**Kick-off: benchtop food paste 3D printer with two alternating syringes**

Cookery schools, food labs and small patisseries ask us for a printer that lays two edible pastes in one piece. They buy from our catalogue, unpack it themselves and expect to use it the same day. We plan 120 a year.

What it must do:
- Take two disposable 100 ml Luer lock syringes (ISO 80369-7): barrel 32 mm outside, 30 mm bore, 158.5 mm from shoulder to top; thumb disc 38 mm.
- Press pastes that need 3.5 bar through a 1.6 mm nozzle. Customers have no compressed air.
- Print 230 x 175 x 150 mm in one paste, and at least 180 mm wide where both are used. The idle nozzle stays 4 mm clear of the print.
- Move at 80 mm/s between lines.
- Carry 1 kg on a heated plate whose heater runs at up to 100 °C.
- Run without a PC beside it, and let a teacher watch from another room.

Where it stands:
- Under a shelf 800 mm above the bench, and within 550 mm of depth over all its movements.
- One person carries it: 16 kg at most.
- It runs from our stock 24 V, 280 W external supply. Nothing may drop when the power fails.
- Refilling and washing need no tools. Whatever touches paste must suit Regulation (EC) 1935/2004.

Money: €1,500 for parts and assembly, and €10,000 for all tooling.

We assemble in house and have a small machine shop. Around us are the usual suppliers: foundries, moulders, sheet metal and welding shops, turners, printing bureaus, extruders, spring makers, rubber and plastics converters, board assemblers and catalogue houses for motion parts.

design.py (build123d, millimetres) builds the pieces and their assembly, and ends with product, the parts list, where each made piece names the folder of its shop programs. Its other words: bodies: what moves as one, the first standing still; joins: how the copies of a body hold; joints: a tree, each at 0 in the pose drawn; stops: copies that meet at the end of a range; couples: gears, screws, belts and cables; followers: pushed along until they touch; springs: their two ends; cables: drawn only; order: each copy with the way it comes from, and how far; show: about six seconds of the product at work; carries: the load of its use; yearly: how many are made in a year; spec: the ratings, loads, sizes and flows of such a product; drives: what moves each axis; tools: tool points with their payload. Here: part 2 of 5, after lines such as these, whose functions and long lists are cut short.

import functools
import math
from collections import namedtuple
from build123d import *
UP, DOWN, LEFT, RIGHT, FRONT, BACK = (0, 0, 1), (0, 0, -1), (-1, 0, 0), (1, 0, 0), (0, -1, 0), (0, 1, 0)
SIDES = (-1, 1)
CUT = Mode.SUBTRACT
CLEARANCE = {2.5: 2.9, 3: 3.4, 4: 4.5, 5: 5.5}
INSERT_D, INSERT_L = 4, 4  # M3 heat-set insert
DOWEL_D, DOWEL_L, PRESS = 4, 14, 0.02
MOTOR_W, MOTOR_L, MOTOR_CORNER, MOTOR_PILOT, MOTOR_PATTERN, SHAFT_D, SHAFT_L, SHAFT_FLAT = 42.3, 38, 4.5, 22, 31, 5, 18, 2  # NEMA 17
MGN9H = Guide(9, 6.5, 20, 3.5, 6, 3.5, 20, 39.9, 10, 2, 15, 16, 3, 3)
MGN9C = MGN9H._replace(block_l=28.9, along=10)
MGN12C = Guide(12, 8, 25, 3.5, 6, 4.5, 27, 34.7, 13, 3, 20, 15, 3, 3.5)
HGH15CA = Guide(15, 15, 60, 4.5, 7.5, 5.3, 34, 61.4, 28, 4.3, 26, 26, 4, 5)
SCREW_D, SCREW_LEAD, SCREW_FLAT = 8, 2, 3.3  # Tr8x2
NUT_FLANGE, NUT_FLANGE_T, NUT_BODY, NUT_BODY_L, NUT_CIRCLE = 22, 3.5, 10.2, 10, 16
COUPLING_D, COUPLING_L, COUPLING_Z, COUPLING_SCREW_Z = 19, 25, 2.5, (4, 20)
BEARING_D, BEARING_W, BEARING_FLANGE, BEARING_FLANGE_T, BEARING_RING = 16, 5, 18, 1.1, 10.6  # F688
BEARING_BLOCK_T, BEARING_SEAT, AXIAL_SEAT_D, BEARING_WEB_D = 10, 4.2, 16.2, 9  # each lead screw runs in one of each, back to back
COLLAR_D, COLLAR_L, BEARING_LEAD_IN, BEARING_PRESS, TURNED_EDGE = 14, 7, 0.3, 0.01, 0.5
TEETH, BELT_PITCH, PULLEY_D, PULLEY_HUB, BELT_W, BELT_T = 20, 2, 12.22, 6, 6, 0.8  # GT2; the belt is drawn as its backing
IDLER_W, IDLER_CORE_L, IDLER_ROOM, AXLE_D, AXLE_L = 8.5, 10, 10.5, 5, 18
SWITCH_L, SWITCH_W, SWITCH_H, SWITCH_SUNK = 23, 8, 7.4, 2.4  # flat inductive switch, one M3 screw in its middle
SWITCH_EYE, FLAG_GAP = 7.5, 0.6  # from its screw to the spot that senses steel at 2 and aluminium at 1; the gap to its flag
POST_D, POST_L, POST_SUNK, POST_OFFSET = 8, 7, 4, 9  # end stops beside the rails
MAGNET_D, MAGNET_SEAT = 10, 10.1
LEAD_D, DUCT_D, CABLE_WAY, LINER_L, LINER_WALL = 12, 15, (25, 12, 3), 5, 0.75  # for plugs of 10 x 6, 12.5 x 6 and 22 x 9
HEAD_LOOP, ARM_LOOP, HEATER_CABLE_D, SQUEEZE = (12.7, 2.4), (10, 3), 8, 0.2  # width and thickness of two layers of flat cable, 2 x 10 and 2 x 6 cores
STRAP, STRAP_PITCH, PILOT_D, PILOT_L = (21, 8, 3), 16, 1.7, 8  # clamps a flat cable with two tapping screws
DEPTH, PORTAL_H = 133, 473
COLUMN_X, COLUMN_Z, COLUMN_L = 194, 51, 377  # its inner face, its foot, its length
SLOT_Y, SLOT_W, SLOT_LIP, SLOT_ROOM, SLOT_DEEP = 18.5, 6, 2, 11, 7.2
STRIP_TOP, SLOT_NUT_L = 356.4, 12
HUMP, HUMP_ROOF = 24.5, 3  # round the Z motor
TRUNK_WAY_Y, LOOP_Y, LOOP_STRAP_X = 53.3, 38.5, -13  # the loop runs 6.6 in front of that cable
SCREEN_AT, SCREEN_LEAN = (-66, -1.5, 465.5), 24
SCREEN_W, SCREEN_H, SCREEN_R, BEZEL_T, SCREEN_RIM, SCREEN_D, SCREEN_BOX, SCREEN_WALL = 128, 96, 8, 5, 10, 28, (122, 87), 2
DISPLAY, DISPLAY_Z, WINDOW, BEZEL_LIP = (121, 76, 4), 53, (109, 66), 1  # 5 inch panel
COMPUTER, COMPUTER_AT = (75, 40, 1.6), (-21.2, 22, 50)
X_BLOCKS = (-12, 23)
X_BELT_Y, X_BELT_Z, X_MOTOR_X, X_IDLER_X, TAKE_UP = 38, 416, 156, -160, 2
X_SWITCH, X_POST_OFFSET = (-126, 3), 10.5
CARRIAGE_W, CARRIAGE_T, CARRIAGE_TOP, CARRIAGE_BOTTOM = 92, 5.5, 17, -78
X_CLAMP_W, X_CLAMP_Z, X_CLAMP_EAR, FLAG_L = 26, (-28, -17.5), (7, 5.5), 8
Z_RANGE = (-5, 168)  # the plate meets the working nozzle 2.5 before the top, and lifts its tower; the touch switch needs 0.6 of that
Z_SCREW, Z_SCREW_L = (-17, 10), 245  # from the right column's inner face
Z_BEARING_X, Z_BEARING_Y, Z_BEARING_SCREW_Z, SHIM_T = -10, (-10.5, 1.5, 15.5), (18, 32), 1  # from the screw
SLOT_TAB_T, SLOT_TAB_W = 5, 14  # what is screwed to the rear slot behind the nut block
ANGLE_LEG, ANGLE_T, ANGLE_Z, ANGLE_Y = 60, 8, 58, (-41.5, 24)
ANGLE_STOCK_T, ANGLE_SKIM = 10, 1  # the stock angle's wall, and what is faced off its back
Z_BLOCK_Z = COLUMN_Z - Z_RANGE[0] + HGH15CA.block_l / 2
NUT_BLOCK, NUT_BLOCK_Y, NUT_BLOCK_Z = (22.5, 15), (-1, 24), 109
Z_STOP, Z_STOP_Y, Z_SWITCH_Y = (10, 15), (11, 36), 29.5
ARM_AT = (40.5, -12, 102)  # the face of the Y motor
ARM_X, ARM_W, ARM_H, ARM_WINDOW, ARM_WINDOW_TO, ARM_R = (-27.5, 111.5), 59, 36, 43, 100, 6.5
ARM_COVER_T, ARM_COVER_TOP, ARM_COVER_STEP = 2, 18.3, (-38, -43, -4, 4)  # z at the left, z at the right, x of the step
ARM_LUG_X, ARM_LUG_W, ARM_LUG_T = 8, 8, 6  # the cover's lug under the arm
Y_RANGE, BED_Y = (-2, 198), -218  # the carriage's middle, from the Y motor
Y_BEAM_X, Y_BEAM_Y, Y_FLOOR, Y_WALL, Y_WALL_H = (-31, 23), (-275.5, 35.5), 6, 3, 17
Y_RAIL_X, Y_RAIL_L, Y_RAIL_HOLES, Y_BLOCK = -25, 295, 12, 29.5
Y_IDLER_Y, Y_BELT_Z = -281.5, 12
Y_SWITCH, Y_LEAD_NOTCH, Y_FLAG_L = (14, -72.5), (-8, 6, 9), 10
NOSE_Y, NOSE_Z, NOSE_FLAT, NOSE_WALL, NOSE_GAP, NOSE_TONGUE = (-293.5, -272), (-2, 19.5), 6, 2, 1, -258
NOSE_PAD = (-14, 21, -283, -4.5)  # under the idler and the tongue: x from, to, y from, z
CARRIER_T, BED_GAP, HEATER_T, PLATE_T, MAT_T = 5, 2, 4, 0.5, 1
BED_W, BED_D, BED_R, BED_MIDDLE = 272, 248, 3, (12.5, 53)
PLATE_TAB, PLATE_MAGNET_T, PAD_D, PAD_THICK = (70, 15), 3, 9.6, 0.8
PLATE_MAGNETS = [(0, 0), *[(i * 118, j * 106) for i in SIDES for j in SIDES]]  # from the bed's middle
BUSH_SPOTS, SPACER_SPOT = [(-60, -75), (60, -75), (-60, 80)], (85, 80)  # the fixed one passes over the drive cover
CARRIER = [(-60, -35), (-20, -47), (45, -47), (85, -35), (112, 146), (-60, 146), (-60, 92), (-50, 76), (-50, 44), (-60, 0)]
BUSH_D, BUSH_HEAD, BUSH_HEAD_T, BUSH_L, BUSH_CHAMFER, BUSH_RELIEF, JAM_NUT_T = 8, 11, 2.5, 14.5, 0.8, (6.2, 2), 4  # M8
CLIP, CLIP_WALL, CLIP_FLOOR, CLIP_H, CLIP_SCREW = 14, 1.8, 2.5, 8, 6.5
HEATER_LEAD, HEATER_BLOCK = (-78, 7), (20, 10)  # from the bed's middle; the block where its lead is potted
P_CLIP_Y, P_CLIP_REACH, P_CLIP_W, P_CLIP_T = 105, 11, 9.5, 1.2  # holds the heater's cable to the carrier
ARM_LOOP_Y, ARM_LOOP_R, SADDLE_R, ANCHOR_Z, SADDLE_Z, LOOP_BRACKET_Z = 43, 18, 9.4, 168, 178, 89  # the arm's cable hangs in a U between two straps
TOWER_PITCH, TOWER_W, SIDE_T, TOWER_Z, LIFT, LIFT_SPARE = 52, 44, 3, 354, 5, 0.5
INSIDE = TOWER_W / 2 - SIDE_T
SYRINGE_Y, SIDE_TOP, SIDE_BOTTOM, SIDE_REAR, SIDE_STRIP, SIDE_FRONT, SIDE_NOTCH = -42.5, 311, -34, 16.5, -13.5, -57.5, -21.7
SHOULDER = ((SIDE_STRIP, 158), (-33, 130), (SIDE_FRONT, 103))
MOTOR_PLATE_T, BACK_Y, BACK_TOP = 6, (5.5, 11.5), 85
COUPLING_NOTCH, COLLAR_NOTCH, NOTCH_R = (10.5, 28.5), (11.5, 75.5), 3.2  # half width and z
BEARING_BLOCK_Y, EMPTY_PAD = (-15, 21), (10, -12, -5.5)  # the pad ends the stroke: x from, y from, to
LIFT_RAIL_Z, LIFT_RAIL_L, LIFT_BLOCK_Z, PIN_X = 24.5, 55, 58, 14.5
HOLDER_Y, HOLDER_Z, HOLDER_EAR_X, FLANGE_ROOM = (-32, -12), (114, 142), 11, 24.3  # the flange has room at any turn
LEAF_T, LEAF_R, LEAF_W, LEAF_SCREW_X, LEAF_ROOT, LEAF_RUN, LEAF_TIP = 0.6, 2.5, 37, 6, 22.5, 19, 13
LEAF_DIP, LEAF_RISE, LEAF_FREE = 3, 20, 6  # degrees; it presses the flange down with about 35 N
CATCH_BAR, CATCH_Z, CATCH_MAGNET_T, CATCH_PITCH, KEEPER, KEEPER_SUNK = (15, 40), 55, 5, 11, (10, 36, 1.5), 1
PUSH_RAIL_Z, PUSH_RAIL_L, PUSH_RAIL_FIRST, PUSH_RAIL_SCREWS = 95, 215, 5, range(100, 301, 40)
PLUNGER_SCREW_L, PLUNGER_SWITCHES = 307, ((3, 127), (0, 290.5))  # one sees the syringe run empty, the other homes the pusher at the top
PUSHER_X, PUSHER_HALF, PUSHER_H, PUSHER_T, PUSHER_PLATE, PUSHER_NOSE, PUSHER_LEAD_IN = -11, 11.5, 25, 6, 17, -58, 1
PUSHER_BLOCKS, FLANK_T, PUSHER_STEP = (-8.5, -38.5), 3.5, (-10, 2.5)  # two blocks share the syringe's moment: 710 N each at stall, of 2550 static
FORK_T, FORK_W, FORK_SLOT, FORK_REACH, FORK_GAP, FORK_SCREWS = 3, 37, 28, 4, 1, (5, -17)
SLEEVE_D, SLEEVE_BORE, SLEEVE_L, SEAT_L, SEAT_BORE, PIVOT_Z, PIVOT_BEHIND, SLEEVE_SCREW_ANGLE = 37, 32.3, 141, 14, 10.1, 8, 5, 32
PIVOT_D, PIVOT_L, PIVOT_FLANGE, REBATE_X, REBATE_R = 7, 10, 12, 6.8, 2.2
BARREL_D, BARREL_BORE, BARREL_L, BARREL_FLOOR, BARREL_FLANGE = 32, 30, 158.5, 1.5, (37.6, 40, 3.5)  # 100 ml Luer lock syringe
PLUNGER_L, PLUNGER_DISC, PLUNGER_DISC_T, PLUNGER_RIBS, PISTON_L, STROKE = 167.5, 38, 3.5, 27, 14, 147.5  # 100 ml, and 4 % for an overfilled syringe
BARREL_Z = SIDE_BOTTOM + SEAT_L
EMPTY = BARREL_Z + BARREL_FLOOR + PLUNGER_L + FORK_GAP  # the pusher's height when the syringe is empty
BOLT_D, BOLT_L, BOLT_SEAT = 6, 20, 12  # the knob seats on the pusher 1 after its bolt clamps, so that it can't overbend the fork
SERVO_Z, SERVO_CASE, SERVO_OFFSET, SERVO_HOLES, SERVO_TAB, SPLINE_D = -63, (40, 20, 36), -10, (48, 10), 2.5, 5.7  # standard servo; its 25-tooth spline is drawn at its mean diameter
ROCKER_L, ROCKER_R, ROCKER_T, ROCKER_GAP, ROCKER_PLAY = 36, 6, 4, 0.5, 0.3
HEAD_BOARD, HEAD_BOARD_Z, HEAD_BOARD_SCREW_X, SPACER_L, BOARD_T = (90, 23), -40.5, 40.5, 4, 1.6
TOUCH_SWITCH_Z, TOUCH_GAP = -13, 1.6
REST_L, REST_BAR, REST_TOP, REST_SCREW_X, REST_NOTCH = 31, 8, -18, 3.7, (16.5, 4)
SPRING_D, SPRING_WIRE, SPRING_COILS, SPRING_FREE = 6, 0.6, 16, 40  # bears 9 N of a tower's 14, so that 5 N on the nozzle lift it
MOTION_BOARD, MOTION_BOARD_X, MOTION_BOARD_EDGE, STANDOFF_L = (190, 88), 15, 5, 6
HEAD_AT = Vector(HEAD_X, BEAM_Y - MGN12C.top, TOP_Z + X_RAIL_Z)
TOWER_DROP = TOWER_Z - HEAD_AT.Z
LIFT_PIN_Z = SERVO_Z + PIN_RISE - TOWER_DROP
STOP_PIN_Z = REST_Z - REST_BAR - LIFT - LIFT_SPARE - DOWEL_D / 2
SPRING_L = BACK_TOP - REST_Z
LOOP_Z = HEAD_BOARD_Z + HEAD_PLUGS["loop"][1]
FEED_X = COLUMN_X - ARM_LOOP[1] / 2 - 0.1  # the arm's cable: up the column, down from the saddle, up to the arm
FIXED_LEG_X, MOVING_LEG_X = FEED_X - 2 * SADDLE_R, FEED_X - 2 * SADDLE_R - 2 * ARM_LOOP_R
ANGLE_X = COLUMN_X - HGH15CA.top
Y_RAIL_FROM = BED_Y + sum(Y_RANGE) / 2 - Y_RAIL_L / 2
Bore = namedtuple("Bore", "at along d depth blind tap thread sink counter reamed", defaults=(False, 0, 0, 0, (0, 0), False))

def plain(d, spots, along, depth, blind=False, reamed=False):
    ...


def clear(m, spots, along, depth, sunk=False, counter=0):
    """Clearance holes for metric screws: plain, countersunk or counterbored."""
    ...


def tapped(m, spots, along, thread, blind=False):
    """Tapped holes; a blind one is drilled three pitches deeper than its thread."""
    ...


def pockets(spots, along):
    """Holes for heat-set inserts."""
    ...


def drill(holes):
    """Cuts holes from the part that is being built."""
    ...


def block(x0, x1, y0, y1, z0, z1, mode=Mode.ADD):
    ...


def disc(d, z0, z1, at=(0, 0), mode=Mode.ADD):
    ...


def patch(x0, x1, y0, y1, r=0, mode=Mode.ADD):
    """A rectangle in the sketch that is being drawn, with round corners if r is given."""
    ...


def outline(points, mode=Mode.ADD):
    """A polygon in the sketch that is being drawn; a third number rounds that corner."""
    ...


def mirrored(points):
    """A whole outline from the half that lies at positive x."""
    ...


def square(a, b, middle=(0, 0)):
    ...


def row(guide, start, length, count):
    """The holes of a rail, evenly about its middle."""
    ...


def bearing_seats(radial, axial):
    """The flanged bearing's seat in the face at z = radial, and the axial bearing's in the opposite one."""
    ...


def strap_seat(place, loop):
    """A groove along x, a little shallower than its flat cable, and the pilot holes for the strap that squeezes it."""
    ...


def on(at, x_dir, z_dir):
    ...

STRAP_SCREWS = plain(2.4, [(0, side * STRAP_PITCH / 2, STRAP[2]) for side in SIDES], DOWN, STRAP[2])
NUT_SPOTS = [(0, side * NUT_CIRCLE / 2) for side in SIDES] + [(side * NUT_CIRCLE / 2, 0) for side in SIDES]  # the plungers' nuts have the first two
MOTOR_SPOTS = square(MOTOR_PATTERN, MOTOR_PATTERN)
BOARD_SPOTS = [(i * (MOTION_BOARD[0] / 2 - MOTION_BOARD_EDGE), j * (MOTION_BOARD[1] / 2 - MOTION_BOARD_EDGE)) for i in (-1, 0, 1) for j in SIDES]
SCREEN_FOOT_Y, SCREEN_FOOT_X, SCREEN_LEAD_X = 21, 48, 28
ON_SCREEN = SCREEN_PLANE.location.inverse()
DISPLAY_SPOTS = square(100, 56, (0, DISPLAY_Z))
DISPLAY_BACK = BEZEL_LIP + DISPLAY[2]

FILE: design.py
DISPLAY_SCREWS = clear(2.5, [(x, SCREEN_D, z) for x, z in DISPLAY_SPOTS], FRONT, SCREEN_D - DISPLAY_BACK - 3, counter=SCREEN_D - DISPLAY_BACK - 6)
COMPUTER_SPOTS = square(50, 33, (COMPUTER_AT[0] + 8, COMPUTER_AT[2] + 5))
COMPUTER_PORTS = ((-10.5, 5.5, 13.5), (8, 21, 7))  # network and USB sockets: z from, to, height


def screen_face(inset=0.0):
    with BuildSketch(Plane.XZ) as face:
        patch(inset - SCREEN_W / 2, SCREEN_W / 2 - inset, inset, SCREEN_H - inset, r=SCREEN_R - inset)
    return face.sketch


def make_screen_bezel():
    with BuildPart() as bezel:
        extrude(screen_face(), -BEZEL_T)
        chamfer(bezel.faces().sort_by(Axis.Y)[0].edges(), 0.8)
        block(-DISPLAY[0] / 2 - 0.3, DISPLAY[0] / 2 + 0.3, BEZEL_LIP, BEZEL_T, DISPLAY_Z - DISPLAY[1] / 2 - 0.3, DISPLAY_Z + DISPLAY[1] / 2 + 0.3, CUT)
        block(-WINDOW[0] / 2, WINDOW[0] / 2, 0, BEZEL_T, DISPLAY_Z - WINDOW[1] / 2, DISPLAY_Z + WINDOW[1] / 2, CUT)
    return bezel.part


def make_screen_housing():
    """The back of the screen. Its underside is cut to stand on the top cover."""
    half, top, wall = SCREEN_BOX[0] / 2, SCREEN_BOX[1], SCREEN_WALL
    floor = ON_SCREEN * Pos(SCREEN_AT[0], SCREEN_FOOT_Y, PORTAL_H)
    with BuildPart() as room:
        with BuildSketch(Plane.YZ):
            outline([(0, 0), (SCREEN_D - wall, 0), (SCREEN_D - wall, top - 4 - wall, 1), (SCREEN_RIM, top - wall), (0, top - wall)])
        extrude(amount=half - wall, both=True)
        with Locations(floor):
            block(-SCREEN_W, SCREEN_W, -50, 50, -50, wall, CUT)
    with BuildPart() as housing:
        extrude(Pos(0, BEZEL_T) * screen_face(), BEZEL_T - SCREEN_RIM)
        with BuildSketch(Plane.YZ):
            outline([(SCREEN_RIM, 0), (SCREEN_D, 0), (SCREEN_D, top - 4, 3), (SCREEN_RIM, top)])
        extrude(amount=half, both=True)
        add(room.part, mode=CUT)
        with Locations(floor):
            for side in SIDES:
                disc(9, 0, INSERT_L + 2.5, (side * SCREEN_FOOT_X, 0))
            drill(pockets([(side * SCREEN_FOOT_X, 0, 0) for side in SIDES], UP) + plain(DUCT_D + 1, [(SCREEN_LEAD_X, 0, 0)], UP, wall))
            block(-SCREEN_W, SCREEN_W, -50, 50, -50, 0, CUT)
        with BuildSketch(Plane.XZ.offset(1 - SCREEN_D)):
            with Locations(*DISPLAY_SPOTS):
                Circle(4)
        extrude(amount=SCREEN_D - 1 - DISPLAY_BACK - 3)
        with BuildSketch(Plane.XZ.offset(1 - SCREEN_D)):
            with Locations(*COMPUTER_SPOTS):
                Circle(2.8)
        extrude(amount=SCREEN_D - 1 - COMPUTER_AT[1])
        drill(DISPLAY_SCREWS + plain(1.8, [(x, COMPUTER_AT[1], z) for x, z in COMPUTER_SPOTS], BACK, SCREEN_D - COMPUTER_AT[1]))
        for z0, z1, high in COMPUTER_PORTS:
            board = COMPUTER_AT[1] - COMPUTER[2]
            block(-SCREEN_W / 2, wall - half, board - high - 0.3, board + 0.3, COMPUTER_AT[2] + z0 - 0.3, COMPUTER_AT[2] + z1 + 0.3, CUT)
        for k in range(-4, 5):  # vents
            block(8 * k - 1, 8 * k + 1, SCREEN_D - wall, SCREEN_D, 46, 64, CUT)
    return housing.part


# ================================================================ Z axis. The carriage's origin is on the rail block's face, at its own underside.
ANGLE_ORIGIN = Vector(ANGLE_X, 0, ANGLE_Z)
ARM_SCREW_SPOTS = [(x, side * (ARM_W + ARM_WINDOW) / 4) for x in (76, 102) for side in SIDES]
NUT_BLOCK_SCREW_Z, NUT_BLOCK_SCREW_Y = ANGLE_LEG - 4, (2.5, 19.5)
Z_BLOCK_SCREWS = clear(4, [(-ANGLE_T, y, z) for y, z in square(HGH15CA.across, HGH15CA.along, (-SLOT_Y, Z_BLOCK_Z - ANGLE_Z))], RIGHT, ANGLE_T)
NUT_BLOCK_SCREWS = clear(4, [(-ANGLE_T, y, NUT_BLOCK_SCREW_Z) for y in NUT_BLOCK_SCREW_Y], RIGHT, ANGLE_T)
Z_CARRIAGE_HOLES = Z_BLOCK_SCREWS + NUT_BLOCK_SCREWS + tapped(4, [(ARM_AT[0] + x - ANGLE_X, ARM_AT[1] + y, ANGLE_T) for x, y in ARM_SCREW_SPOTS], DOWN, ANGLE_T)


def make_z_carriage():
    """The seats of the rail block and of the arm are milled square to each other, so that the bed lies within its levelling range."""
    with BuildPart() as angle:
        block(-ANGLE_T, 0, *ANGLE_Y, 0, ANGLE_LEG)
        block(ANGLE_SKIM - ANGLE_LEG, 0, *ANGLE_Y, 0, ANGLE_T)
        drill(Z_CARRIAGE_HOLES)
    return angle.part


# The nut block's origin is on the screw, at its underside.
NUT_BLOCK_X = ANGLE_X - COLUMN_X - Z_SCREW[0]
Z_FLAG_AT, Z_FLAG_SUNK = (-Z_STOP[0] - SWITCH_H - FLAG_GAP - DOWEL_D / 2 - Z_SCREW[0], NUT_BLOCK_Y[1] - Z_SCREW[1], NUT_BLOCK[1] - 3.5), 6
NUT_BLOCK_HOLES = (plain(NUT_BODY + 0.3, [(0, 0, 0)], UP, NUT_BLOCK[1]) + tapped(3, [(*p, 0) for p in NUT_SPOTS], UP, 5.5, blind=True)
                   + plain(DOWEL_D - PRESS, [Z_FLAG_AT], FRONT, Z_FLAG_SUNK + 1, blind=True, reamed=True)
                   + tapped(4, [(NUT_BLOCK_X, y - Z_SCREW[1], ANGLE_Z + NUT_BLOCK_SCREW_Z - NUT_BLOCK_Z) for y in NUT_BLOCK_SCREW_Y], RIGHT, 5.5, blind=True))


def make_nut_block():
    """Carries the lead nut."""
    with BuildPart() as holder:
        block(NUT_BLOCK_X, NUT_BLOCK_X + NUT_BLOCK[0], *(y - Z_SCREW[1] for y in NUT_BLOCK_Y), 0, NUT_BLOCK[1])
        drill(NUT_BLOCK_HOLES)
    return holder.part


# The Z bearing block's origin is on the screw, at its underside.
Z_BEARING_Z = COLUMN_Z - HUMP_ROOF + COUPLING_Z + COUPLING_L + SHIM_T + BEARING_FLANGE_T
Z_BEARING_SCREWS = clear(5, [(-Z_SCREW[0] - SLOT_TAB_T, SLOT_Y - Z_SCREW[1], z) for z in Z_BEARING_SCREW_Z], RIGHT, SLOT_TAB_T, sunk=True)


def make_z_bearing_block():
    """Leads the weight of arm and bed from the screw's collar into the column, so that the motor's bearings carry none of it.

    The coupling's upper hub, which is set on the screw, bears on the flanged bearing if the screw is pulled up.
    """
    back, (front, neck, rear) = -Z_SCREW[0], Z_BEARING_Y
    with BuildPart() as holder:
        with BuildSketch():
            patch(Z_BEARING_X, back, front, rear, r=1)
        extrude(amount=BEARING_BLOCK_T)
        with BuildSketch():
            patch(back - SLOT_TAB_T, back, neck, rear, r=1)
        extrude(amount=Z_BEARING_SCREW_Z[1] + SLOT_TAB_W / 2)
        bearing_seats(0, BEARING_BLOCK_T)
        drill(Z_BEARING_SCREWS)
    return holder.part


# The loop anchor and the loop bracket are drawn in their places; the straps lie on their left faces.
ANCHOR_FACE, LOOP_BRACKET_FACE = (x - ARM_LOOP[1] / 2 + SQUEEZE for x in (FIXED_LEG_X, MOVING_LEG_X))
ARM_STRAPS = [on((x, ARM_LOOP_Y, z), UP, LEFT) for x, z in ((ANCHOR_FACE, ANCHOR_Z), (LOOP_BRACKET_FACE, LOOP_BRACKET_Z))]
ANCHOR_SCREW = clear(5, [(COLUMN_X - SLOT_TAB_T, SLOT_Y, ANCHOR_Z + 2)], RIGHT, SLOT_TAB_T, sunk=True)
ARM_REAR, LOOP_BRACKET_T = ARM_AT[1] + ARM_W / 2, 4
LOOP_BRACKET_SCREWS = clear(3, [(LOOP_BRACKET_FACE - x, ARM_REAR + LOOP_BRACKET_T, LOOP_BRACKET_Z) for x in (6, 13)], FRONT, LOOP_BRACKET_T)


def make_loop_anchor():
    """The arm's cable comes up behind it, turns over its saddle and is strapped where it hangs down. A tongue in the slot keeps it square."""
    front, rear, low, r = ARM_LOOP_Y - STRAP[0] / 2, ARM_LOOP_Y + STRAP[0] / 2, ANCHOR_Z - 5, SADDLE_R - ARM_LOOP[1] / 2
    middle, top = FEED_X - SADDLE_R, SADDLE_Z + r
    with BuildPart() as anchor:
        with BuildSketch(Plane.XZ.offset(-rear)):
            patch(middle - r, middle + r, low, SADDLE_Z)
            patch(ANCHOR_FACE, middle, low, ANCHOR_Z + 5)
            with Locations((middle, SADDLE_Z)):
                Circle(r)
        extrude(amount=rear - front)
        block(COLUMN_X - SLOT_TAB_T, COLUMN_X, SLOT_Y - SLOT_TAB_W / 2, ARM_LOOP_Y - ARM_LOOP[0] / 2 - 0.5, low, top)
        block(COLUMN_X, COLUMN_X + SLOT_LIP, SLOT_Y - SLOT_W / 2 + 0.2, SLOT_Y + SLOT_W / 2 - 0.2, ANCHOR_SCREW[0].at[2] + SLOT_NUT_L / 2 + 1, top)
        strap_seat(ARM_STRAPS[0], ARM_LOOP)
        drill(ANCHOR_SCREW)
    return anchor.part


def make_loop_bracket():
    """Stands out from the arm's rear wall."""
    left, right, z0, z1 = LOOP_BRACKET_FACE - 17, LOOP_BRACKET_FACE + PILOT_L + 1.5, LOOP_BRACKET_Z - 6, LOOP_BRACKET_Z + 6
    with BuildPart() as bracket:
        with BuildSketch(Plane.XY.offset(z0)):
            rear, foot = ARM_LOOP_Y + STRAP[0] / 2, ARM_REAR + LOOP_BRACKET_T
            outline([(left, ARM_REAR), (right, ARM_REAR), (right, rear, 2), (LOOP_BRACKET_FACE, rear), (LOOP_BRACKET_FACE, foot, 2), (left, foot, 1)])
        extrude(amount=z1 - z0)
        strap_seat(ARM_STRAPS[1], ARM_LOOP)
        drill(LOOP_BRACKET_SCREWS)
    return bracket.part


def make_cable_strap():
    long, wide, thick = STRAP
    with BuildPart() as strap:
        with BuildSketch():
            RectangleRounded(wide, long, 2)
        extrude(amount=thick)
        drill(STRAP_SCREWS)
    return strap.part


Z_STOP_Z = NUT_BLOCK_Z + NUT_BLOCK[1] + Z_RANGE[1]
Z_STOP_SCREW = clear(5, [(-Z_STOP[0], SLOT_Y, Z_STOP[1] / 2)], RIGHT, Z_STOP[0], counter=4.5)
Z_STOP_HOLES = Z_STOP_SCREW + tapped(3, [(-Z_STOP[0], Z_SWITCH_Y, 3)], RIGHT, 5, blind=True)


def make_z_stop():
    """Ends the lift, and carries the Z home switch, which trips 1 before the plate meets the nozzle. It is set along the column's slot."""
    with BuildPart() as stop:
        block(-Z_STOP[0], 0, *Z_STOP_Y, 0, Z_STOP[1])
        drill(Z_STOP_HOLES)
    return stop.part


# ================================================================ arm and Y axis: the origin is on the Y motor's face
Y_BEAM_SPOTS = square(16, (ARM_W + ARM_WINDOW) / 2, (5, 0))
ARM_COVER_SPOTS = [(x, side * (ARM_W + ARM_WINDOW) / 4) for x, side in zip((89, 45), SIDES)]
ARM_LUG_SPOT = (ARM_LUG_X, -(ARM_W + ARM_WINDOW) / 4)
ARM_SCREWS = clear(4, [(*p, 0) for p in ARM_SCREW_SPOTS], DOWN, ARM_H)
ARM_LEAD_OUT, ARM_LEAD_Z = 40, -22
ARM_WALL = (ARM_W - ARM_WINDOW) / 2
ARM_DUCT = plain(DUCT_D, [(ARM_LEAD_OUT, ARM_W / 2, ARM_LEAD_Z)], FRONT, ARM_WALL)
ARM_HOLES = (ARM_SCREWS + tapped(4, [(*p, 0) for p in Y_BEAM_SPOTS], DOWN, 8, blind=True) + tapped(3, [(*p, 0) for p in ARM_COVER_SPOTS], DOWN, 7, blind=True)
             + tapped(3, [(*ARM_LUG_SPOT, -ARM_H)], UP, 8, blind=True)
             + ARM_DUCT + tapped(3, [(h.at[0] - ARM_AT[0], ARM_W / 2, h.at[2] - ARM_AT[2]) for h in LOOP_BRACKET_SCREWS], FRONT, ARM_WALL))


def make_z_arm():
    """A deep frame; the Y motor and the bed's wiring lie in its window."""
    with BuildPart() as arm:
        with BuildSketch():
            patch(*ARM_X, -ARM_W / 2, ARM_W / 2, r=2)
            patch(-ARM_WINDOW / 2, ARM_WINDOW_TO, -ARM_WINDOW / 2, ARM_WINDOW / 2, r=ARM_R, mode=CUT)
        extrude(amount=-ARM_H)
        drill(ARM_HOLES)
    return arm.part


ARM_COVER_SCREWS = clear(3, [(*p, ARM_COVER_TOP) for p in ARM_COVER_SPOTS], DOWN, ARM_COVER_TOP, counter=ARM_COVER_TOP - 3)
ARM_LUG_SCREW = clear(3, [(*ARM_LUG_SPOT, -ARM_H - ARM_LUG_T)], UP, ARM_LUG_T)


def make_y_drive_cover():
    t, top, (high, low, x0, x1) = ARM_COVER_T, ARM_COVER_TOP, ARM_COVER_STEP
    left, right, front, step = ARM_X[0] - 0.3 - t, ANGLE_X - ARM_AT[0] - 0.5, -ARM_W / 2 - 0.3 - t, Y_BEAM_X[1] + 0.5
    with BuildPart() as cover:
        with BuildSketch(Plane.XZ.offset(-front)):
            outline([(left, -0.3), (left, high + 3), (x0, high), (x1, low), (right, low - 1, 2), (right, top, 2), (step, top), (step, -0.3)])
        extrude(amount=-t)
        block(left, left + t, front, ARM_W / 2, high + 3, -0.3)
        fillet(cover.edges().filter_by(Axis.Z).group_by(Axis.X)[0].sort_by(Axis.Y)[0], t - 0.2)
        block(step, right - 2, front, ANGLE_Y[1] - ARM_AT[1], top - t, top)
        for spot in ARM_COVER_SPOTS:
            disc(9, 0, top - 1, spot)
        block(ARM_LUG_X - ARM_LUG_W / 2, ARM_LUG_X + ARM_LUG_W / 2, front + t, -ARM_WINDOW / 2, -ARM_H - ARM_LUG_T, -ARM_H)
        drill(ARM_COVER_SCREWS + ARM_LUG_SCREW)
    return cover.part


Y_RAIL_SPOTS = row(MGN12C, Y_RAIL_FROM, Y_RAIL_L, Y_RAIL_HOLES)
Y_POSTS = [(Y_RAIL_X + POST_OFFSET, BED_Y + end + side * (Y_BLOCK + MGN12C.block_l / 2 + POST_D / 2), Y_FLOOR) for side, end in zip(SIDES, Y_RANGE)]
Y_BEAM_SCREWS = clear(4, [(*p, Y_FLOOR) for p in Y_BEAM_SPOTS], DOWN, Y_FLOOR, sunk=True)
Y_MOTOR_SCREWS = clear(3, [(*p, Y_FLOOR) for p in MOTOR_SPOTS], DOWN, Y_FLOOR, sunk=True)
NOSE_SPOTS = [(x, NOSE_TONGUE - 7) for x in (-6, 13)]
AXLE_SEAT = plain(AXLE_D - 2 * PRESS, [(0, Y_IDLER_Y, NOSE_Z[1])], DOWN, AXLE_L, blind=True, reamed=True)
Y_WALL_X = Y_BEAM_X[1] - Y_WALL
Y_BEAM_HOLES = (Y_BEAM_SCREWS + Y_MOTOR_SCREWS + tapped(3, [(Y_RAIL_X, y, Y_FLOOR) for y in Y_RAIL_SPOTS] + Y_POSTS + [(*p, Y_FLOOR) for p in NOSE_SPOTS], DOWN, Y_FLOOR)
                + tapped(3, [(*Y_SWITCH, Y_FLOOR)], DOWN, Y_FLOOR))


def y_section():
    (left, right), top = Y_BEAM_X, Y_WALL_H
    with BuildSketch() as section:
        outline([(left, 0, 0.5), (right, 0, 0.5), (right, top, 0.5), (Y_WALL_X, top, 0.5), (Y_WALL_X, Y_FLOOR, 0.5), (left, Y_FLOOR, 0.5)])
    return section.sketch


def make_y_beam():
    with BuildPart() as beam:
        extrude(Plane.XZ.offset(-Y_BEAM_Y[1]) * y_section(), Y_BEAM_Y[1] - Y_BEAM_Y[0])
        disc(MOTOR_PILOT + 0.2, 0, Y_FLOOR, mode=CUT)
        y, wide, floor = Y_LEAD_NOTCH
        block(Y_WALL_X, Y_BEAM_X[1], y - wide / 2, y + wide / 2, floor, Y_WALL_H, CUT)
        drill(Y_BEAM_HOLES)
    return beam.part


JACK_AT = (-7, Y_BEAM_Y[0] - NOSE_GAP, Y_FLOOR / 2)
NOSE_SCREWS = clear(3, [(*p, NOSE_PAD[3]) for p in NOSE_SPOTS], UP, -NOSE_PAD[3])


def make_y_nose():
    """Slides on the Y beam's end and holds the idler: a jack screw tensions the belt, and two screws in slots lock it."""
    (tip, back), (bottom, top), end = NOSE_Y, NOSE_Z, Y_BEAM_Y[0] - NOSE_GAP
    left, right = Y_BEAM_X[0] - NOSE_WALL - 0.2, Y_BEAM_X[1] + NOSE_WALL + 0.2
    with BuildPart() as nose:
        with BuildSketch(Plane.XY.offset(bottom)):
            outline([(left, back), (left, tip, 4), (NOSE_FLAT, tip, 8), (right, end - 2, 4), (right, back)])
        extrude(amount=top - bottom)
        fillet(nose.faces().sort_by(Axis.Z)[-1].edges(), 1)
        block(left + NOSE_WALL, right - NOSE_WALL, end, back, 0, top - 1.5, CUT)
        block(left + NOSE_WALL, right - NOSE_WALL, back, NOSE_TONGUE, bottom, 0)
        block(*NOSE_PAD[:3], NOSE_TONGUE, NOSE_PAD[3], bottom)
        with BuildSketch(Plane.XY.offset(Y_BELT_Z - IDLER_ROOM / 2)):
            with Locations((0, Y_IDLER_Y)):
                Circle(9.6)
            patch(-9.6, 9.6, Y_IDLER_Y, back)
        extrude(amount=IDLER_ROOM, mode=CUT)
        block(-9.6, 9.6, end, back, Y_BELT_Z + IDLER_ROOM / 2, top - 1)
        with BuildSketch():
            with Locations(*NOSE_SPOTS):
                SlotCenterToCenter(TAKE_UP, CLEARANCE[3], rotation=90)
        extrude(amount=NOSE_PAD[3], mode=CUT)
        disc(CLEARANCE[3], NOSE_PAD[3], top, (0, Y_IDLER_Y), CUT)  # for a punch, to drive the axle out
        drill(AXLE_SEAT + plain(INSERT_D, [JACK_AT], FRONT, INSERT_L, blind=True) + plain(CLEARANCE[3], [JACK_AT], FRONT, end - tip))
    return nose.part


# ================================================================ bed: the origin is on the rail blocks, midway between them
Y_BLOCK_SCREWS = clear(3, [(*p, CARRIER_T) for side in SIDES for p in square(MGN12C.across, MGN12C.along, (0, side * Y_BLOCK))], DOWN, CARRIER_T, sunk=True)
Y_CLAMP_SCREWS = clear(3, [(x, 0, CARRIER_T) for x in (-3, 10)], DOWN, CARRIER_T, sunk=True)
Y_FLAG_AT = (Y_SWITCH[0] - Y_RAIL_X, Y_SWITCH[1] - SWITCH_EYE - BED_Y - Y_RANGE[0], CARRIER_T)  # over the home switch at the front end
*BUSHES, SPACER_AT = [(BED_MIDDLE[0] + x, BED_MIDDLE[1] + y) for x, y in (*BUSH_SPOTS, SPACER_SPOT)]
P_CLIP_AT = (BED_MIDDLE[0] + HEATER_LEAD[0] + P_CLIP_REACH, P_CLIP_Y)
CARRIER_HOLES = (Y_BLOCK_SCREWS + Y_CLAMP_SCREWS + tapped(BUSH_D, [(*p, CARRIER_T) for p in BUSHES], DOWN, CARRIER_T)
                 + tapped(4, [(*p, CARRIER_T) for p in (SPACER_AT, P_CLIP_AT)], DOWN, CARRIER_T) + plain(DOWEL_D - PRESS, [Y_FLAG_AT], DOWN, CARRIER_T, reamed=True))
HEATER_Z = CARRIER_T + BED_GAP


def make_bed_carrier():
    with BuildPart() as carrier:
        with BuildSketch():
            outline([(*p, 10) for p in CARRIER])
        extrude(amount=CARRIER_T)
        drill(CARRIER_HOLES)
    return carrier.part


def make_levelling_bush():
    """Turns in the carrier to set the plate's height. A jam nut locks it there, and the plate's screw goes into it.."""
    with BuildPart() as bush:
        with BuildSketch(Plane.XZ):
            foot, r, (neck, relief) = -BUSH_L, BUSH_D / 2, BUSH_RELIEF
            outline([(2, 0), (r - BUSH_CHAMFER, 0), (r, -BUSH_CHAMFER), (r, foot + relief), (neck / 2, foot + relief), (neck / 2, foot), (BUSH_HEAD / 2, foot),
                     (BUSH_HEAD / 2, foot - BUSH_HEAD_T), (2, foot - BUSH_HEAD_T)])
        revolve(axis=Axis.Z)
    return bush.part


# The heater plate, the print plate and the heater have their origin at the bed's middle.
BED_SCREWS, BED_SPACER_SCREW = (clear(4, [(*p, HEATER_T) for p in spots], DOWN, HEATER_T, sunk=True) for spots in (BUSH_SPOTS, [SPACER_SPOT]))
HEATER_PLATE_HOLES = (BED_SCREWS + BED_SPACER_SCREW + plain(MAGNET_SEAT, [(*p, HEATER_T) for p in PLATE_MAGNETS], DOWN, HEATER_T)
                      + tapped(3, [(*p, HEATER_T) for p in square(BED_W - 2 * CLIP_SCREW, BED_D - 2 * CLIP_SCREW)], DOWN, HEATER_T))
CLIP_SCREWS = clear(3, [(-CLIP_SCREW, -CLIP_SCREW, -CLIP_FLOOR)], UP, CLIP_FLOOR, sunk=True)


def make_heater_plate():
    with BuildPart() as plate:
        with BuildSketch():
            RectangleRounded(BED_W, BED_D, BED_R)
        extrude(amount=HEATER_T)
        drill(HEATER_PLATE_HOLES)
    return plate.part


def make_print_plate():
    """Flexible 316L; it lies between the corner pieces, and is lifted off by the tab at its front."""
    x, y, (wide, long) = BED_W / 2 - 0.2, BED_D / 2 - 0.2, PLATE_TAB
    with BuildPart() as plate:
        with BuildSketch():
            outline(mirrored([(x, y, BED_R), (x, -y, BED_R), (wide / 2 + long / 2, -y, 6), (wide / 2, -y - long, 6)]))
        extrude(amount=PLATE_T)
    return plate.part


def make_plate_pad():
    """316L is not magnetic, so five of these are spot-welded under the print plate. Each drops into a hole of the heater plate, where a magnet draws it down."""
    with BuildPart() as pad:
        disc(PAD_D, 0, PAD_THICK)
    return pad.part


def make_corner_piece():
    """Its origin is under the heater plate's corner."""
    inner, outer, gap = CLIP_WALL - CLIP, CLIP_WALL, 0.15
    with BuildPart() as piece:
        with BuildSketch(Plane.XY.offset(-CLIP_FLOOR)):
            outline([(inner, inner, 3), (outer, inner), (outer, outer, 4), (inner, outer)])
        extrude(amount=CLIP_H)
        with BuildSketch():
            outline([(-CLIP, -CLIP), (gap, -CLIP), (gap, gap, 2.6), (-CLIP, gap)])
        extrude(amount=CLIP_H, mode=CUT)
        drill(CLIP_SCREWS)
    return piece.part


def make_y_belt_clamp():
    """Both ends of the belt are pushed into its toothed slot, five teeth each."""
    inner, half, low, roof = -Y_RAIL_X - PULLEY_D / 2, 11.5, -11.5, Y_BELT_Z + BELT_W / 2 - Y_FLOOR - MGN12C.top + 0.2
    with BuildPart() as clamp:
        block(-7, inner + 4, -half, half, -INSERT_L - 0.5, 0)
        block(MGN12C.width / 2 + 1.5, inner + 4, -half, half, low, 0)
        block(inner - BELT_T, inner, -half, half, low, roof, CUT)
        for k in range(-5, 6):
            block(inner, inner + 0.8, k * BELT_PITCH - 0.55, k * BELT_PITCH + 0.55, low, roof, CUT)
        drill(plain(INSERT_D, [(*h.at[:2], 0) for h in Y_CLAMP_SCREWS], DOWN, INSERT_L + 0.5))
    return clamp.part


# ================================================================ X carriage: the origin is on its back, at the height of the rail
X_BLOCK_SCREWS = clear(3, [(x, -CARRIAGE_T, z) for at in X_BLOCKS for x, z in square(MGN12C.along, MGN12C.across, (at, 0))], BACK, CARRIAGE_T, sunk=True)
LIFT_BLOCK_SCREWS = clear(3, [(x, 0, z) for side in SIDES for x, z in square(MGN9H.across, MGN9H.along, (side * TOWER_PITCH / 2, TOWER_DROP + LIFT_BLOCK_Z))], FRONT, CARRIAGE_T, sunk=True)
X_CLAMP_SPOTS = [(side * (X_CLAMP_W + X_CLAMP_EAR[0]) / 2, sum(X_CLAMP_Z) / 2) for side in SIDES]
X_CLAMP_SCREWS = clear(3, [(x, X_CLAMP_EAR[1], z) for x, z in X_CLAMP_SPOTS], FRONT, X_CLAMP_EAR[1])
FLAG_AT = (-3, MGN12C.top + X_SWITCH[1], X_CLAMP_Z[1])
FLAG_SEAT = plain(DOWEL_D - 2 * PRESS, [FLAG_AT], DOWN, FLAG_L, blind=True, reamed=True)
SERVO_SPOTS = square(*SERVO_HOLES, (SERVO_OFFSET, SERVO_Z))
TOUCH_X, REST_WEB = TOWER_PITCH / 2 + PIN_X, REST_BAR - REST_NOTCH[1]
REST_SCREWS = clear(3, [(side * REST_SCREW_X, -CARRIAGE_T - REST_WEB, REST_TOP - REST_BAR / 2) for side in SIDES], BACK, REST_WEB, sunk=True)
HEAD_STRAP = on((LOOP_STRAP_X, LOOP_Y - HEAD_AT.Y, LOOP_Z - HEAD_LOOP[1] / 2 + SQUEEZE), RIGHT, DOWN)
CARRIAGE_SPOTS = (X_CLAMP_SPOTS + SERVO_SPOTS + [h.at[::2] for h in REST_SCREWS]
                  + [(side * x, z) for side in SIDES for x, z in ((TOUCH_X, TOUCH_SWITCH_Z), (HEAD_BOARD_SCREW_X, HEAD_BOARD_Z))])
CARRIAGE_HOLES = X_BLOCK_SCREWS + LIFT_BLOCK_SCREWS + tapped(3, [(x, -CARRIAGE_T, z) for x, z in CARRIAGE_SPOTS], BACK, CARRIAGE_T)

def make_carriage_plate():
    with BuildPart() as plate:
        with BuildSketch(Plane.XZ):
            patch(-CARRIAGE_W / 2, CARRIAGE_W / 2, CARRIAGE_BOTTOM, CARRIAGE_TOP, r=3)
            with Locations((SERVO_OFFSET, SERVO_Z)):
                RectangleRounded(SERVO_CASE[0] + 1, SERVO_CASE[1] + 1, 2.2, mode=CUT)
        extrude(amount=CARRIAGE_T)
        drill(CARRIAGE_HOLES)
    return plate.part


def make_rest_block():
    """Both towers stand on it with their height screws and balance springs, and their catch pins lie under it. Its notch clears their side plates."""
    with BuildPart() as rest:
        block(-REST_L / 2, REST_L / 2, -CARRIAGE_T - REST_BAR, -CARRIAGE_T, REST_TOP - REST_BAR, REST_TOP)
        block(-REST_NOTCH[0] / 2, REST_NOTCH[0] / 2, -CARRIAGE_T - REST_BAR, -CARRIAGE_T - REST_WEB, REST_TOP - REST_BAR, REST_TOP, CUT)
        drill(REST_SCREWS)
    return rest.part


def balance_spring(lift):
    """Round the nozzle height screw, between the rest block and the bearing block."""
    with BuildPart() as spring:
        disc(SPRING_D, 0, SPRING_L + lift)
        disc(SPRING_D - 2 * SPRING_WIRE, 0, SPRING_L + lift, mode=CUT)
    return spring.part


def make_left_balance_spring():
    return balance_spring(LIFT)


def make_right_balance_spring():
    return balance_spring(0)


def make_x_belt_clamp():
    """Both ends of the belt are pushed into its toothed slot, six teeth each. A steel pin in its top trips the home switch, and the head's flat loop is strapped under it.."""
    half, (z0, z1), (ear, ear_t) = X_CLAMP_W / 2, X_CLAMP_Z, X_CLAMP_EAR
    inner, floor = X_BELT_Y - PULLEY_D / 2 - HEAD_AT.Y, X_BELT_Z - BELT_W / 2 - HEAD_AT.Z - 0.2
    with BuildPart() as clamp:
        block(-half, half, 0, inner + 4, z0, z1)
        block(-half - ear - 0.5, half + ear + 0.5, 0, ear_t, z0, z1)
        block(-half, half, inner - BELT_T, inner, floor, z1, CUT)
        for k in range(-6, 7):
            block(k * BELT_PITCH - 0.55, k * BELT_PITCH + 0.55, inner, inner + 0.8, floor, z1, CUT)
        x, y, z = HEAD_STRAP.position
        block(x - STRAP[1] / 2, x + STRAP[1] / 2, y - STRAP[0] / 2, y + STRAP[0] / 2, z, z0 + 2)
        block(x, half, y - STRAP[0] / 2, inner + 4, z0 - 2, z0)
        strap_seat(HEAD_STRAP, HEAD_LOOP)
        drill(X_CLAMP_SCREWS + FLAG_SEAT)
    return clamp.part


ROCKER_BORE = plain(SPLINE_D - 0.1, [(0, 0, ROCKER_T)], DOWN, ROCKER_T, reamed=True)


def make_rocker():
    """Pressed on the servo's spline, whose teeth cut 0.15 into it, and screwed to it. Tilted either way, it lifts one tower by its pin."""
    with BuildPart() as rocker:
        with BuildSketch():
            outline(mirrored([(ROCKER_L / 2, ROCKER_R, 0.5), (ROCKER_L / 2, 1, 1), (4, -ROCKER_R, 4)]))
        extrude(amount=ROCKER_T)
        drill(ROCKER_BORE)
    return rocker.part


HEAD_BOARD_SCREWS = plain(3.2, [(side * HEAD_BOARD_SCREW_X, 0, BOARD_T) for side in SIDES], DOWN, BOARD_T)
MOTION_BOARD_SCREWS = plain(3.2, [(*p, BOARD_T) for p in BOARD_SPOTS], DOWN, BOARD_T)


def make_head_board():
    with BuildPart() as board:
        with BuildSketch():
            RectangleRounded(*HEAD_BOARD, 2)
        extrude(amount=BOARD_T)
        drill(HEAD_BOARD_SCREWS)
    return board.part


def make_motion_board():
    with BuildPart() as board:
        with BuildSketch():
            RectangleRounded(*MOTION_BOARD, 2)
        extrude(amount=BOARD_T)
        drill(MOTION_BOARD_SCREWS)
    return board.part


# ================================================================ syringe tower
BACK_MIDDLE = sum(BACK_Y) / 2
BACK_SPOTS = [(BACK_MIDDLE, z) for z in (20, 55)]
BEARING_SPOTS = [(y, BACK_TOP + BEARING_BLOCK_T / 2) for y in (-11, 11)]
LEDGE = SYRINGE_Y + FLANGE_ROOM  # the flange holder's upper part lies behind it
LEDGE_MIDDLE = (LEDGE + HOLDER_Y[1]) / 2
HOLDER_SPOTS = [(LEDGE_MIDDLE - 9, 120), (LEDGE_MIDDLE, 120), (LEDGE_MIDDLE, 138)]
CATCH_Y = SYRINGE_Y + SLEEVE_D / 2 - KEEPER_SUNK + KEEPER[2]
CATCH_SPOTS = [(CATCH_Y + CATCH_BAR[0] - 3.5, CATCH_Z + side * (CATCH_BAR[1] / 2 - 4)) for side in SIDES]
SIDE_SPOTS = BACK_SPOTS + BEARING_SPOTS + HOLDER_SPOTS + CATCH_SPOTS
PIVOT = (SYRINGE_Y + PIVOT_BEHIND, SIDE_BOTTOM + PIVOT_Z)
PUSH_POSTS = [(side * POST_OFFSET, EMPTY + STROKE + PUSHER_BLOCKS[0] + MGN9C.block_l / 2 + POST_D / 2) for side in SIDES]


def side_screws(side):
    """On the outer face of a side plate whose inner face is at x = 0: the M3 screws, and that of the bush which the sleeve rests on."""
    holes = lambda m, spots: clear(m, [(side * SIDE_T, *p) for p in spots], (-side, 0, 0), SIDE_T, sunk=True)
    return holes(3, SIDE_SPOTS), holes(4, [PIVOT])


LEFT_SIDE_HOLES = sum(side_screws(-1), []) + tapped(3, [(-SIDE_T, *p) for p in PLUNGER_SWITCHES], RIGHT, SIDE_T)
RIGHT_SIDE_HOLES = sum(side_screws(1), []) + tapped(3, [(SIDE_T, *p) for p in [(0, z) for z in PUSH_RAIL_SCREWS] + PUSH_POSTS], LEFT, SIDE_T)


def side_outline():
    """A narrow strip beside the screw that sweeps forward to the sleeve, and is notched for the motor; drawn in y and z."""
    high, middle, low = SHOULDER
    with BuildSketch() as plate:
        with BuildLine():
            Polyline(low, (SIDE_FRONT, SIDE_BOTTOM), (SIDE_NOTCH, SIDE_BOTTOM), (SIDE_NOTCH, MOTOR_PLATE_T), (SIDE_REAR, MOTOR_PLATE_T), (SIDE_REAR, SIDE_TOP), (SIDE_STRIP, SIDE_TOP), high)
            TangentArc(high, middle, tangent=(0, -1))
            TangentArc(low, middle, tangent=(0, 1))
        make_face()
        fillet(plate.vertices().sort_by_distance((SIDE_FRONT, SIDE_BOTTOM))[0], 7)
        fillet([*plate.vertices().group_by(Axis.Y)[-1], plate.vertices().sort_by_distance((SIDE_NOTCH, SIDE_BOTTOM))[0]], 1.5)
    return plate.sketch


def make_left_side_plate():
    with BuildPart() as plate:
        extrude(Plane.YZ * side_outline(), SIDE_T, dir=LEFT)
        drill(LEFT_SIDE_HOLES)
    return plate.part


def make_right_side_plate():
    with BuildPart() as plate:
        extrude(Plane.YZ * side_outline(), SIDE_T, dir=RIGHT)
        drill(RIGHT_SIDE_HOLES)
    return plate.part


def flank_holes(spots, thread=6.5, blind=True):
    """Threads in both flanks of a piece that lies between the side plates."""
    return [h for side in SIDES for h in tapped(3, [(side * INSIDE, *p) for p in spots], (-side, 0, 0), thread, blind)]


LEG_X = (INSIDE + COUPLING_NOTCH[0]) / 2
PLUNGER_MOTOR_SCREWS = clear(3, [(*p, MOTOR_PLATE_T) for p in MOTOR_SPOTS], DOWN, MOTOR_PLATE_T)
MOTOR_PLATE_SCREWS = clear(3, [(side * LEG_X, BACK_MIDDLE, 0) for side in SIDES], UP, MOTOR_PLATE_T, sunk=True)
MOTOR_PLATE_HOLES = PLUNGER_MOTOR_SCREWS + MOTOR_PLATE_SCREWS


def make_motor_plate():
    with BuildPart() as plate:
        with BuildSketch():
            RectangleRounded(TOWER_W, MOTOR_W, 2)
            Circle(MOTOR_PILOT / 2 + 0.1, mode=CUT)
        extrude(amount=MOTOR_PLATE_T)
        drill(MOTOR_PLATE_HOLES)
    return plate.part


LIFT_RAIL_SPOTS = row(MGN9H, LIFT_RAIL_Z, LIFT_RAIL_L, 3)
BACK_T = BACK_Y[1] - BACK_Y[0]
BACK_PLATE_HOLES = (tapped(3, [(0, BACK_Y[1], z) for z in LIFT_RAIL_SPOTS], FRONT, BACK_T)
                    + plain(DOWEL_D - PRESS, [(side * PIN_X, BACK_Y[1], z) for side in SIDES for z in (LIFT_PIN_Z, STOP_PIN_Z)], FRONT, BACK_T, reamed=True)
                    + flank_holes(BACK_SPOTS[:1], INSIDE - COUPLING_NOTCH[0], False) + flank_holes(BACK_SPOTS[1:])
                    + tapped(3, [(*h.at[:2], MOTOR_PLATE_T) for h in MOTOR_PLATE_SCREWS], UP, 6, blind=True))


def make_back_plate():
    """The tower's spine, notched for the coupling and the lower collar. Its pins go in on the side that faces the other tower."""
    with BuildPart() as plate:
        with BuildSketch(Plane.XZ.offset(-BACK_Y[1])):
            outline(mirrored([(*COUPLING_NOTCH, NOTCH_R), (COUPLING_NOTCH[0], MOTOR_PLATE_T), (INSIDE, MOTOR_PLATE_T), (INSIDE, BACK_TOP), (COLLAR_NOTCH[0], BACK_TOP), (*COLLAR_NOTCH, NOTCH_R)]))
        extrude(amount=BACK_T)
        drill(BACK_PLATE_HOLES)
    return plate.part


STOP_SCREW_Y = 17
BEARING_BLOCK_HOLES = (flank_holes([(y, z - BACK_TOP) for y, z in BEARING_SPOTS])
                       + tapped(4, [(side * PIN_X, STOP_SCREW_Y, BEARING_BLOCK_T) for side in SIDES], DOWN, BEARING_BLOCK_T))


def make_bearing_block():
    """The axial bearing under it takes the plunger's force, the flanged one in its top the pull of a retraction.

    One screw in it sets the nozzle's height, the other the touch switch's gap."""
    with BuildPart() as holder:
        with BuildSketch():
            patch(-INSIDE, INSIDE, *BEARING_BLOCK_Y, r=1)
        extrude(amount=BEARING_BLOCK_T)
        with BuildSketch():
            patch(EMPTY_PAD[0], INSIDE, *EMPTY_PAD[1:], r=1)
        extrude(amount=EMPTY + PUSHER_BLOCKS[1] - MGN9C.block_l / 2 - BACK_TOP)
        bearing_seats(BEARING_BLOCK_T, 0)
        drill(BEARING_BLOCK_HOLES)
    return holder.part


FLANGE_TOP = BARREL_Z + BARREL_L
LEAF_MID_R, LEAF_TURN = LEAF_R + LEAF_T / 2, math.radians(LEAF_DIP + LEAF_RISE)
LEAF_Z = FLANGE_TOP + (LEAF_RUN - LEAF_MID_R * math.tan(LEAF_TURN / 2)) * math.sin(math.radians(LEAF_DIP))
HOLDER_STEP = FLANGE_TOP - BARREL_FLANGE[2] - 0.5
LEAF_SCREWS = clear(3, [(side * LEAF_SCREW_X, LEDGE_MIDDLE - SYRINGE_Y, LEAF_T) for side in SIDES], DOWN, LEAF_T)
HOLDER_HOLES = flank_holes(HOLDER_SPOTS, 5.8) + tapped(3, [(side * LEAF_SCREW_X, LEDGE_MIDDLE, LEAF_Z) for side in SIDES], DOWN, 6.5, blind=True)


def make_flange_holder():
    """Cradles the barrel, and carries the flange spring between its ears."""
    with BuildPart() as holder:
        block(-INSIDE, INSIDE, *HOLDER_Y, *HOLDER_Z)
        disc(SLEEVE_BORE, *HOLDER_Z, (0, SYRINGE_Y), CUT)
        block(-INSIDE, INSIDE, HOLDER_Y[0], LEDGE, HOLDER_STEP, HOLDER_Z[1], CUT)
        block(-HOLDER_EAR_X, HOLDER_EAR_X, *HOLDER_Y, LEAF_Z, HOLDER_Z[1], CUT)
        drill(HOLDER_HOLES)
    return holder.part


def leaf_plan():
    """The flange spring from above, about the syringe's axis; its prongs are drawn too long here."""
    root, neck, rear, end = HOLDER_EAR_X - 0.5, FLANGE_ROOM - 0.5, HOLDER_Y[1] - SYRINGE_Y - 0.2, -BARREL_BORE / 2
    with BuildSketch() as plan:
        outline(mirrored([(root, rear, 1), (root, neck, 0.5), (LEAF_W / 2, neck, 3), (LEAF_W / 2, end)]))
        Circle(BARREL_BORE / 2, mode=CUT)
        patch(-BARREL_BORE / 2, BARREL_BORE / 2, end, 0, mode=CUT)
        with Locations(*[h.at[:2] for h in LEAF_SCREWS]):
            Circle(CLEARANCE[3] / 2, mode=CUT)
    return plan.sketch


def make_flange_spring():
    """Its two prongs keep the barrel on its seat when the plunger is drawn back or the nozzle touches the plate."""
    root = Vector(LEAF_ROOT, LEAF_T / 2)
    knee = root + Vector(-LEAF_RUN, 0).rotate(Axis.Z, LEAF_DIP)
    with BuildPart() as leaf:
        with BuildSketch(Plane.YZ):
            with BuildLine():
                FilletPolyline(root + (10, 0), root, knee, knee + Vector(-LEAF_TIP, 0).rotate(Axis.Z, -LEAF_RISE), radius=LEAF_MID_R)
            trace(line_width=LEAF_T)
        extrude(amount=LEAF_W, both=True)
        extrude(leaf_plan(), LEAF_TIP, both=True, mode=Mode.INTERSECT)
    return leaf.part


CATCH_SEATS = plain(MAGNET_SEAT, [(0, CATCH_Y, CATCH_Z + k * CATCH_PITCH) for k in (-1, 0, 1)], BACK, CATCH_MAGNET_T, blind=True)
CATCH_THREADS = flank_holes(CATCH_SPOTS)


def make_catch_bar():
    """Its three magnets hold the sleeve upright with about 45 N."""
    with BuildPart() as bar:
        block(-INSIDE, INSIDE, CATCH_Y, CATCH_Y + CATCH_BAR[0], CATCH_Z - CATCH_BAR[1] / 2, CATCH_Z + CATCH_BAR[1] / 2)
        drill(CATCH_SEATS + CATCH_THREADS)
    return bar.part


# The pusher's origin is on the lead screw, level with the underside of its plate.
PUSHER_FACE = INSIDE - MGN9C.top
FORK_Z = -FORK_GAP - PLUNGER_DISC_T
UPPER_SPOTS, LOWER_SPOTS = (square(MGN9C.across, MGN9C.along, (0, z)) for z in PUSHER_BLOCKS)
PUSHER_SCREWS = clear(3, [(PUSHER_X, *p) for p in UPPER_SPOTS], RIGHT, PUSHER_FACE - PUSHER_X, counter=6.5)
FLANK_SCREWS = clear(3, [(PUSHER_FACE - FLANK_T, *p) for p in LOWER_SPOTS], RIGHT, FLANK_T)
FORK_HOLES = clear(3, [(side * FORK_SCREWS[0], FORK_SCREWS[1], FORK_Z - FORK_T) for side in SIDES], UP, FORK_T, sunk=True)
FORK_THREADS = tapped(3, [(*h.at[:2], FORK_Z) for h in FORK_HOLES], UP, 6, blind=True)
PUSHER_HOLES = (PUSHER_SCREWS + FLANK_SCREWS + tapped(3, [(*p, -PUSHER_H) for p in NUT_SPOTS[:2]], UP, 5.5, blind=True) + tapped(BOLT_D, [(0, SYRINGE_Y, PUSHER_T)], DOWN, PUSHER_T)
                + [Bore((0, 0, -PUSHER_H), UP, SCREW_D + 0.6, PUSHER_H + PUSHER_T, counter=(NUT_BODY + 0.2, NUT_BODY_L + 0.3))])


def make_pusher():
    """A plate over the plunger's disc, a stem for the nut and the upper rail block, and a flank down to the lower one. Its top is stepped to pass the priming knob."""
    with BuildPart() as pusher:
        with BuildSketch():
            outline([(PUSHER_FACE, PUSHER_HALF, 1), (PUSHER_X, PUSHER_HALF, 1), (PUSHER_X, -PUSHER_HALF - 3, 6.5), (-PUSHER_PLATE, -25, 6), (-PUSHER_PLATE, PUSHER_NOSE, 5),
                     (PUSHER_PLATE, PUSHER_NOSE, 5), (PUSHER_PLATE, -27, 6), (PUSHER_FACE, -PUSHER_HALF - 5, 6.5)])
        extrude(amount=PUSHER_T)
        for left, front, bottom in ((PUSHER_X, SYRINGE_Y + PLUNGER_DISC / 2 + 1, FORK_Z), (PUSHER_X, -PUSHER_HALF, -PUSHER_H),
                                    (PUSHER_FACE - FLANK_T, -PUSHER_HALF, PUSHER_BLOCKS[1] - MGN9C.along / 2 - 3)):
            with BuildSketch():
                patch(left, PUSHER_FACE, front, PUSHER_HALF, r=1)
            extrude(amount=bottom)
        block(-PUSHER_PLATE, PUSHER_PLATE, PUSHER_STEP[0], PUSHER_HALF, PUSHER_STEP[1], PUSHER_T, CUT)
        with BuildSketch(Plane.YZ):
            outline([(PUSHER_NOSE, 0), (PUSHER_NOSE + PUSHER_LEAD_IN, 0), (PUSHER_NOSE, PUSHER_LEAD_IN)])
        extrude(amount=PUSHER_PLATE, both=True, mode=CUT)
        drill(PUSHER_HOLES + FORK_THREADS)
    return pusher.part


def make_plunger_fork():
    """The thumb disc of a plain syringe slides in over it, and the clamp knob presses the disc down on it, so that the pusher can draw the plunger back."""
    tip = SYRINGE_Y - FORK_REACH
    with BuildPart() as fork:
        with BuildSketch(Plane.XY.offset(FORK_Z)):
            outline(mirrored([(PUSHER_FACE + 1, -PUSHER_HALF - 0.5, 2), (FORK_W / 2, -26, 6), (FORK_W / 2, tip, 2), (FORK_SLOT / 2, tip, 2), (FORK_SLOT / 2, SYRINGE_Y)]))
            with Locations((0, SYRINGE_Y)):
                Circle(FORK_SLOT / 2, mode=CUT)
        extrude(amount=-FORK_T)
        drill(FORK_HOLES)
    return fork.part


# Sleeve and seat have their origin on the syringe's axis, at their lower end.
def round_holes(angles, radius):
    """Points on a round skin, and the way in; angles count from the front."""
    ways = [(round(math.sin(math.radians(a)), 6), round(-math.cos(math.radians(a)), 6)) for a in angles]
    return [((radius * x, radius * y, PIVOT_Z), (-x, -y, 0)) for x, y in ways]


SEAT_D = SLEEVE_BORE - 0.1
SLEEVE_ANGLES = (-SLEEVE_SCREW_ANGLE, SLEEVE_SCREW_ANGLE)
SLEEVE_SCREWS = [h for at, way in round_holes(SLEEVE_ANGLES, SLEEVE_D / 2) for h in clear(3, [at], way, (SLEEVE_D - SLEEVE_BORE) / 2 + 0.3)]
SEAT_HOLES = [h for at, way in round_holes(SLEEVE_ANGLES, SEAT_D / 2) for h in tapped(3, [at], way, 6.5, blind=True)]
REBATE_Y, REBATE_Z = PIVOT_BEHIND - PIVOT_D / 2, PIVOT_Z + PIVOT_D / 2
SLEEVE_RELIEF = (REBATE_Y - 0.5, REBATE_Z + 0.5)
KEEPER_Z, KEEPER_FLAT = CATCH_Z - SIDE_BOTTOM, KEEPER[1] + 0.4
PIVOT_FLANGE_T = INSIDE - SLEEVE_D / 2 - 0.05


def make_sleeve():
    """Sleeve and seat come out forward by hand, with the syringe in them, to be refilled or washed. A steel keeper in its back holds it to the catch bar."""
    r = SLEEVE_D / 2
    with BuildPart() as sleeve:
        disc(SLEEVE_D, 0, SLEEVE_L)
        disc(SLEEVE_BORE, 0, SLEEVE_L, mode=CUT)
        chamfer(sleeve.edges().filter_by(GeomType.CIRCLE), TURNED_EDGE)
        block(-r, r, SLEEVE_RELIEF[0], r, 0, SLEEVE_RELIEF[1], CUT)  # clears the bushes
        block(-r, r, r - KEEPER_SUNK, r, KEEPER_Z - KEEPER_FLAT / 2, KEEPER_Z + KEEPER_FLAT / 2, CUT)
        drill(SLEEVE_SCREWS)
    return sleeve.part


def make_sleeve_keeper():
    with BuildPart() as keeper:
        with BuildSketch():
            RectangleRounded(*KEEPER[:2], 1)
        extrude(amount=KEEPER[2])
    return keeper.part
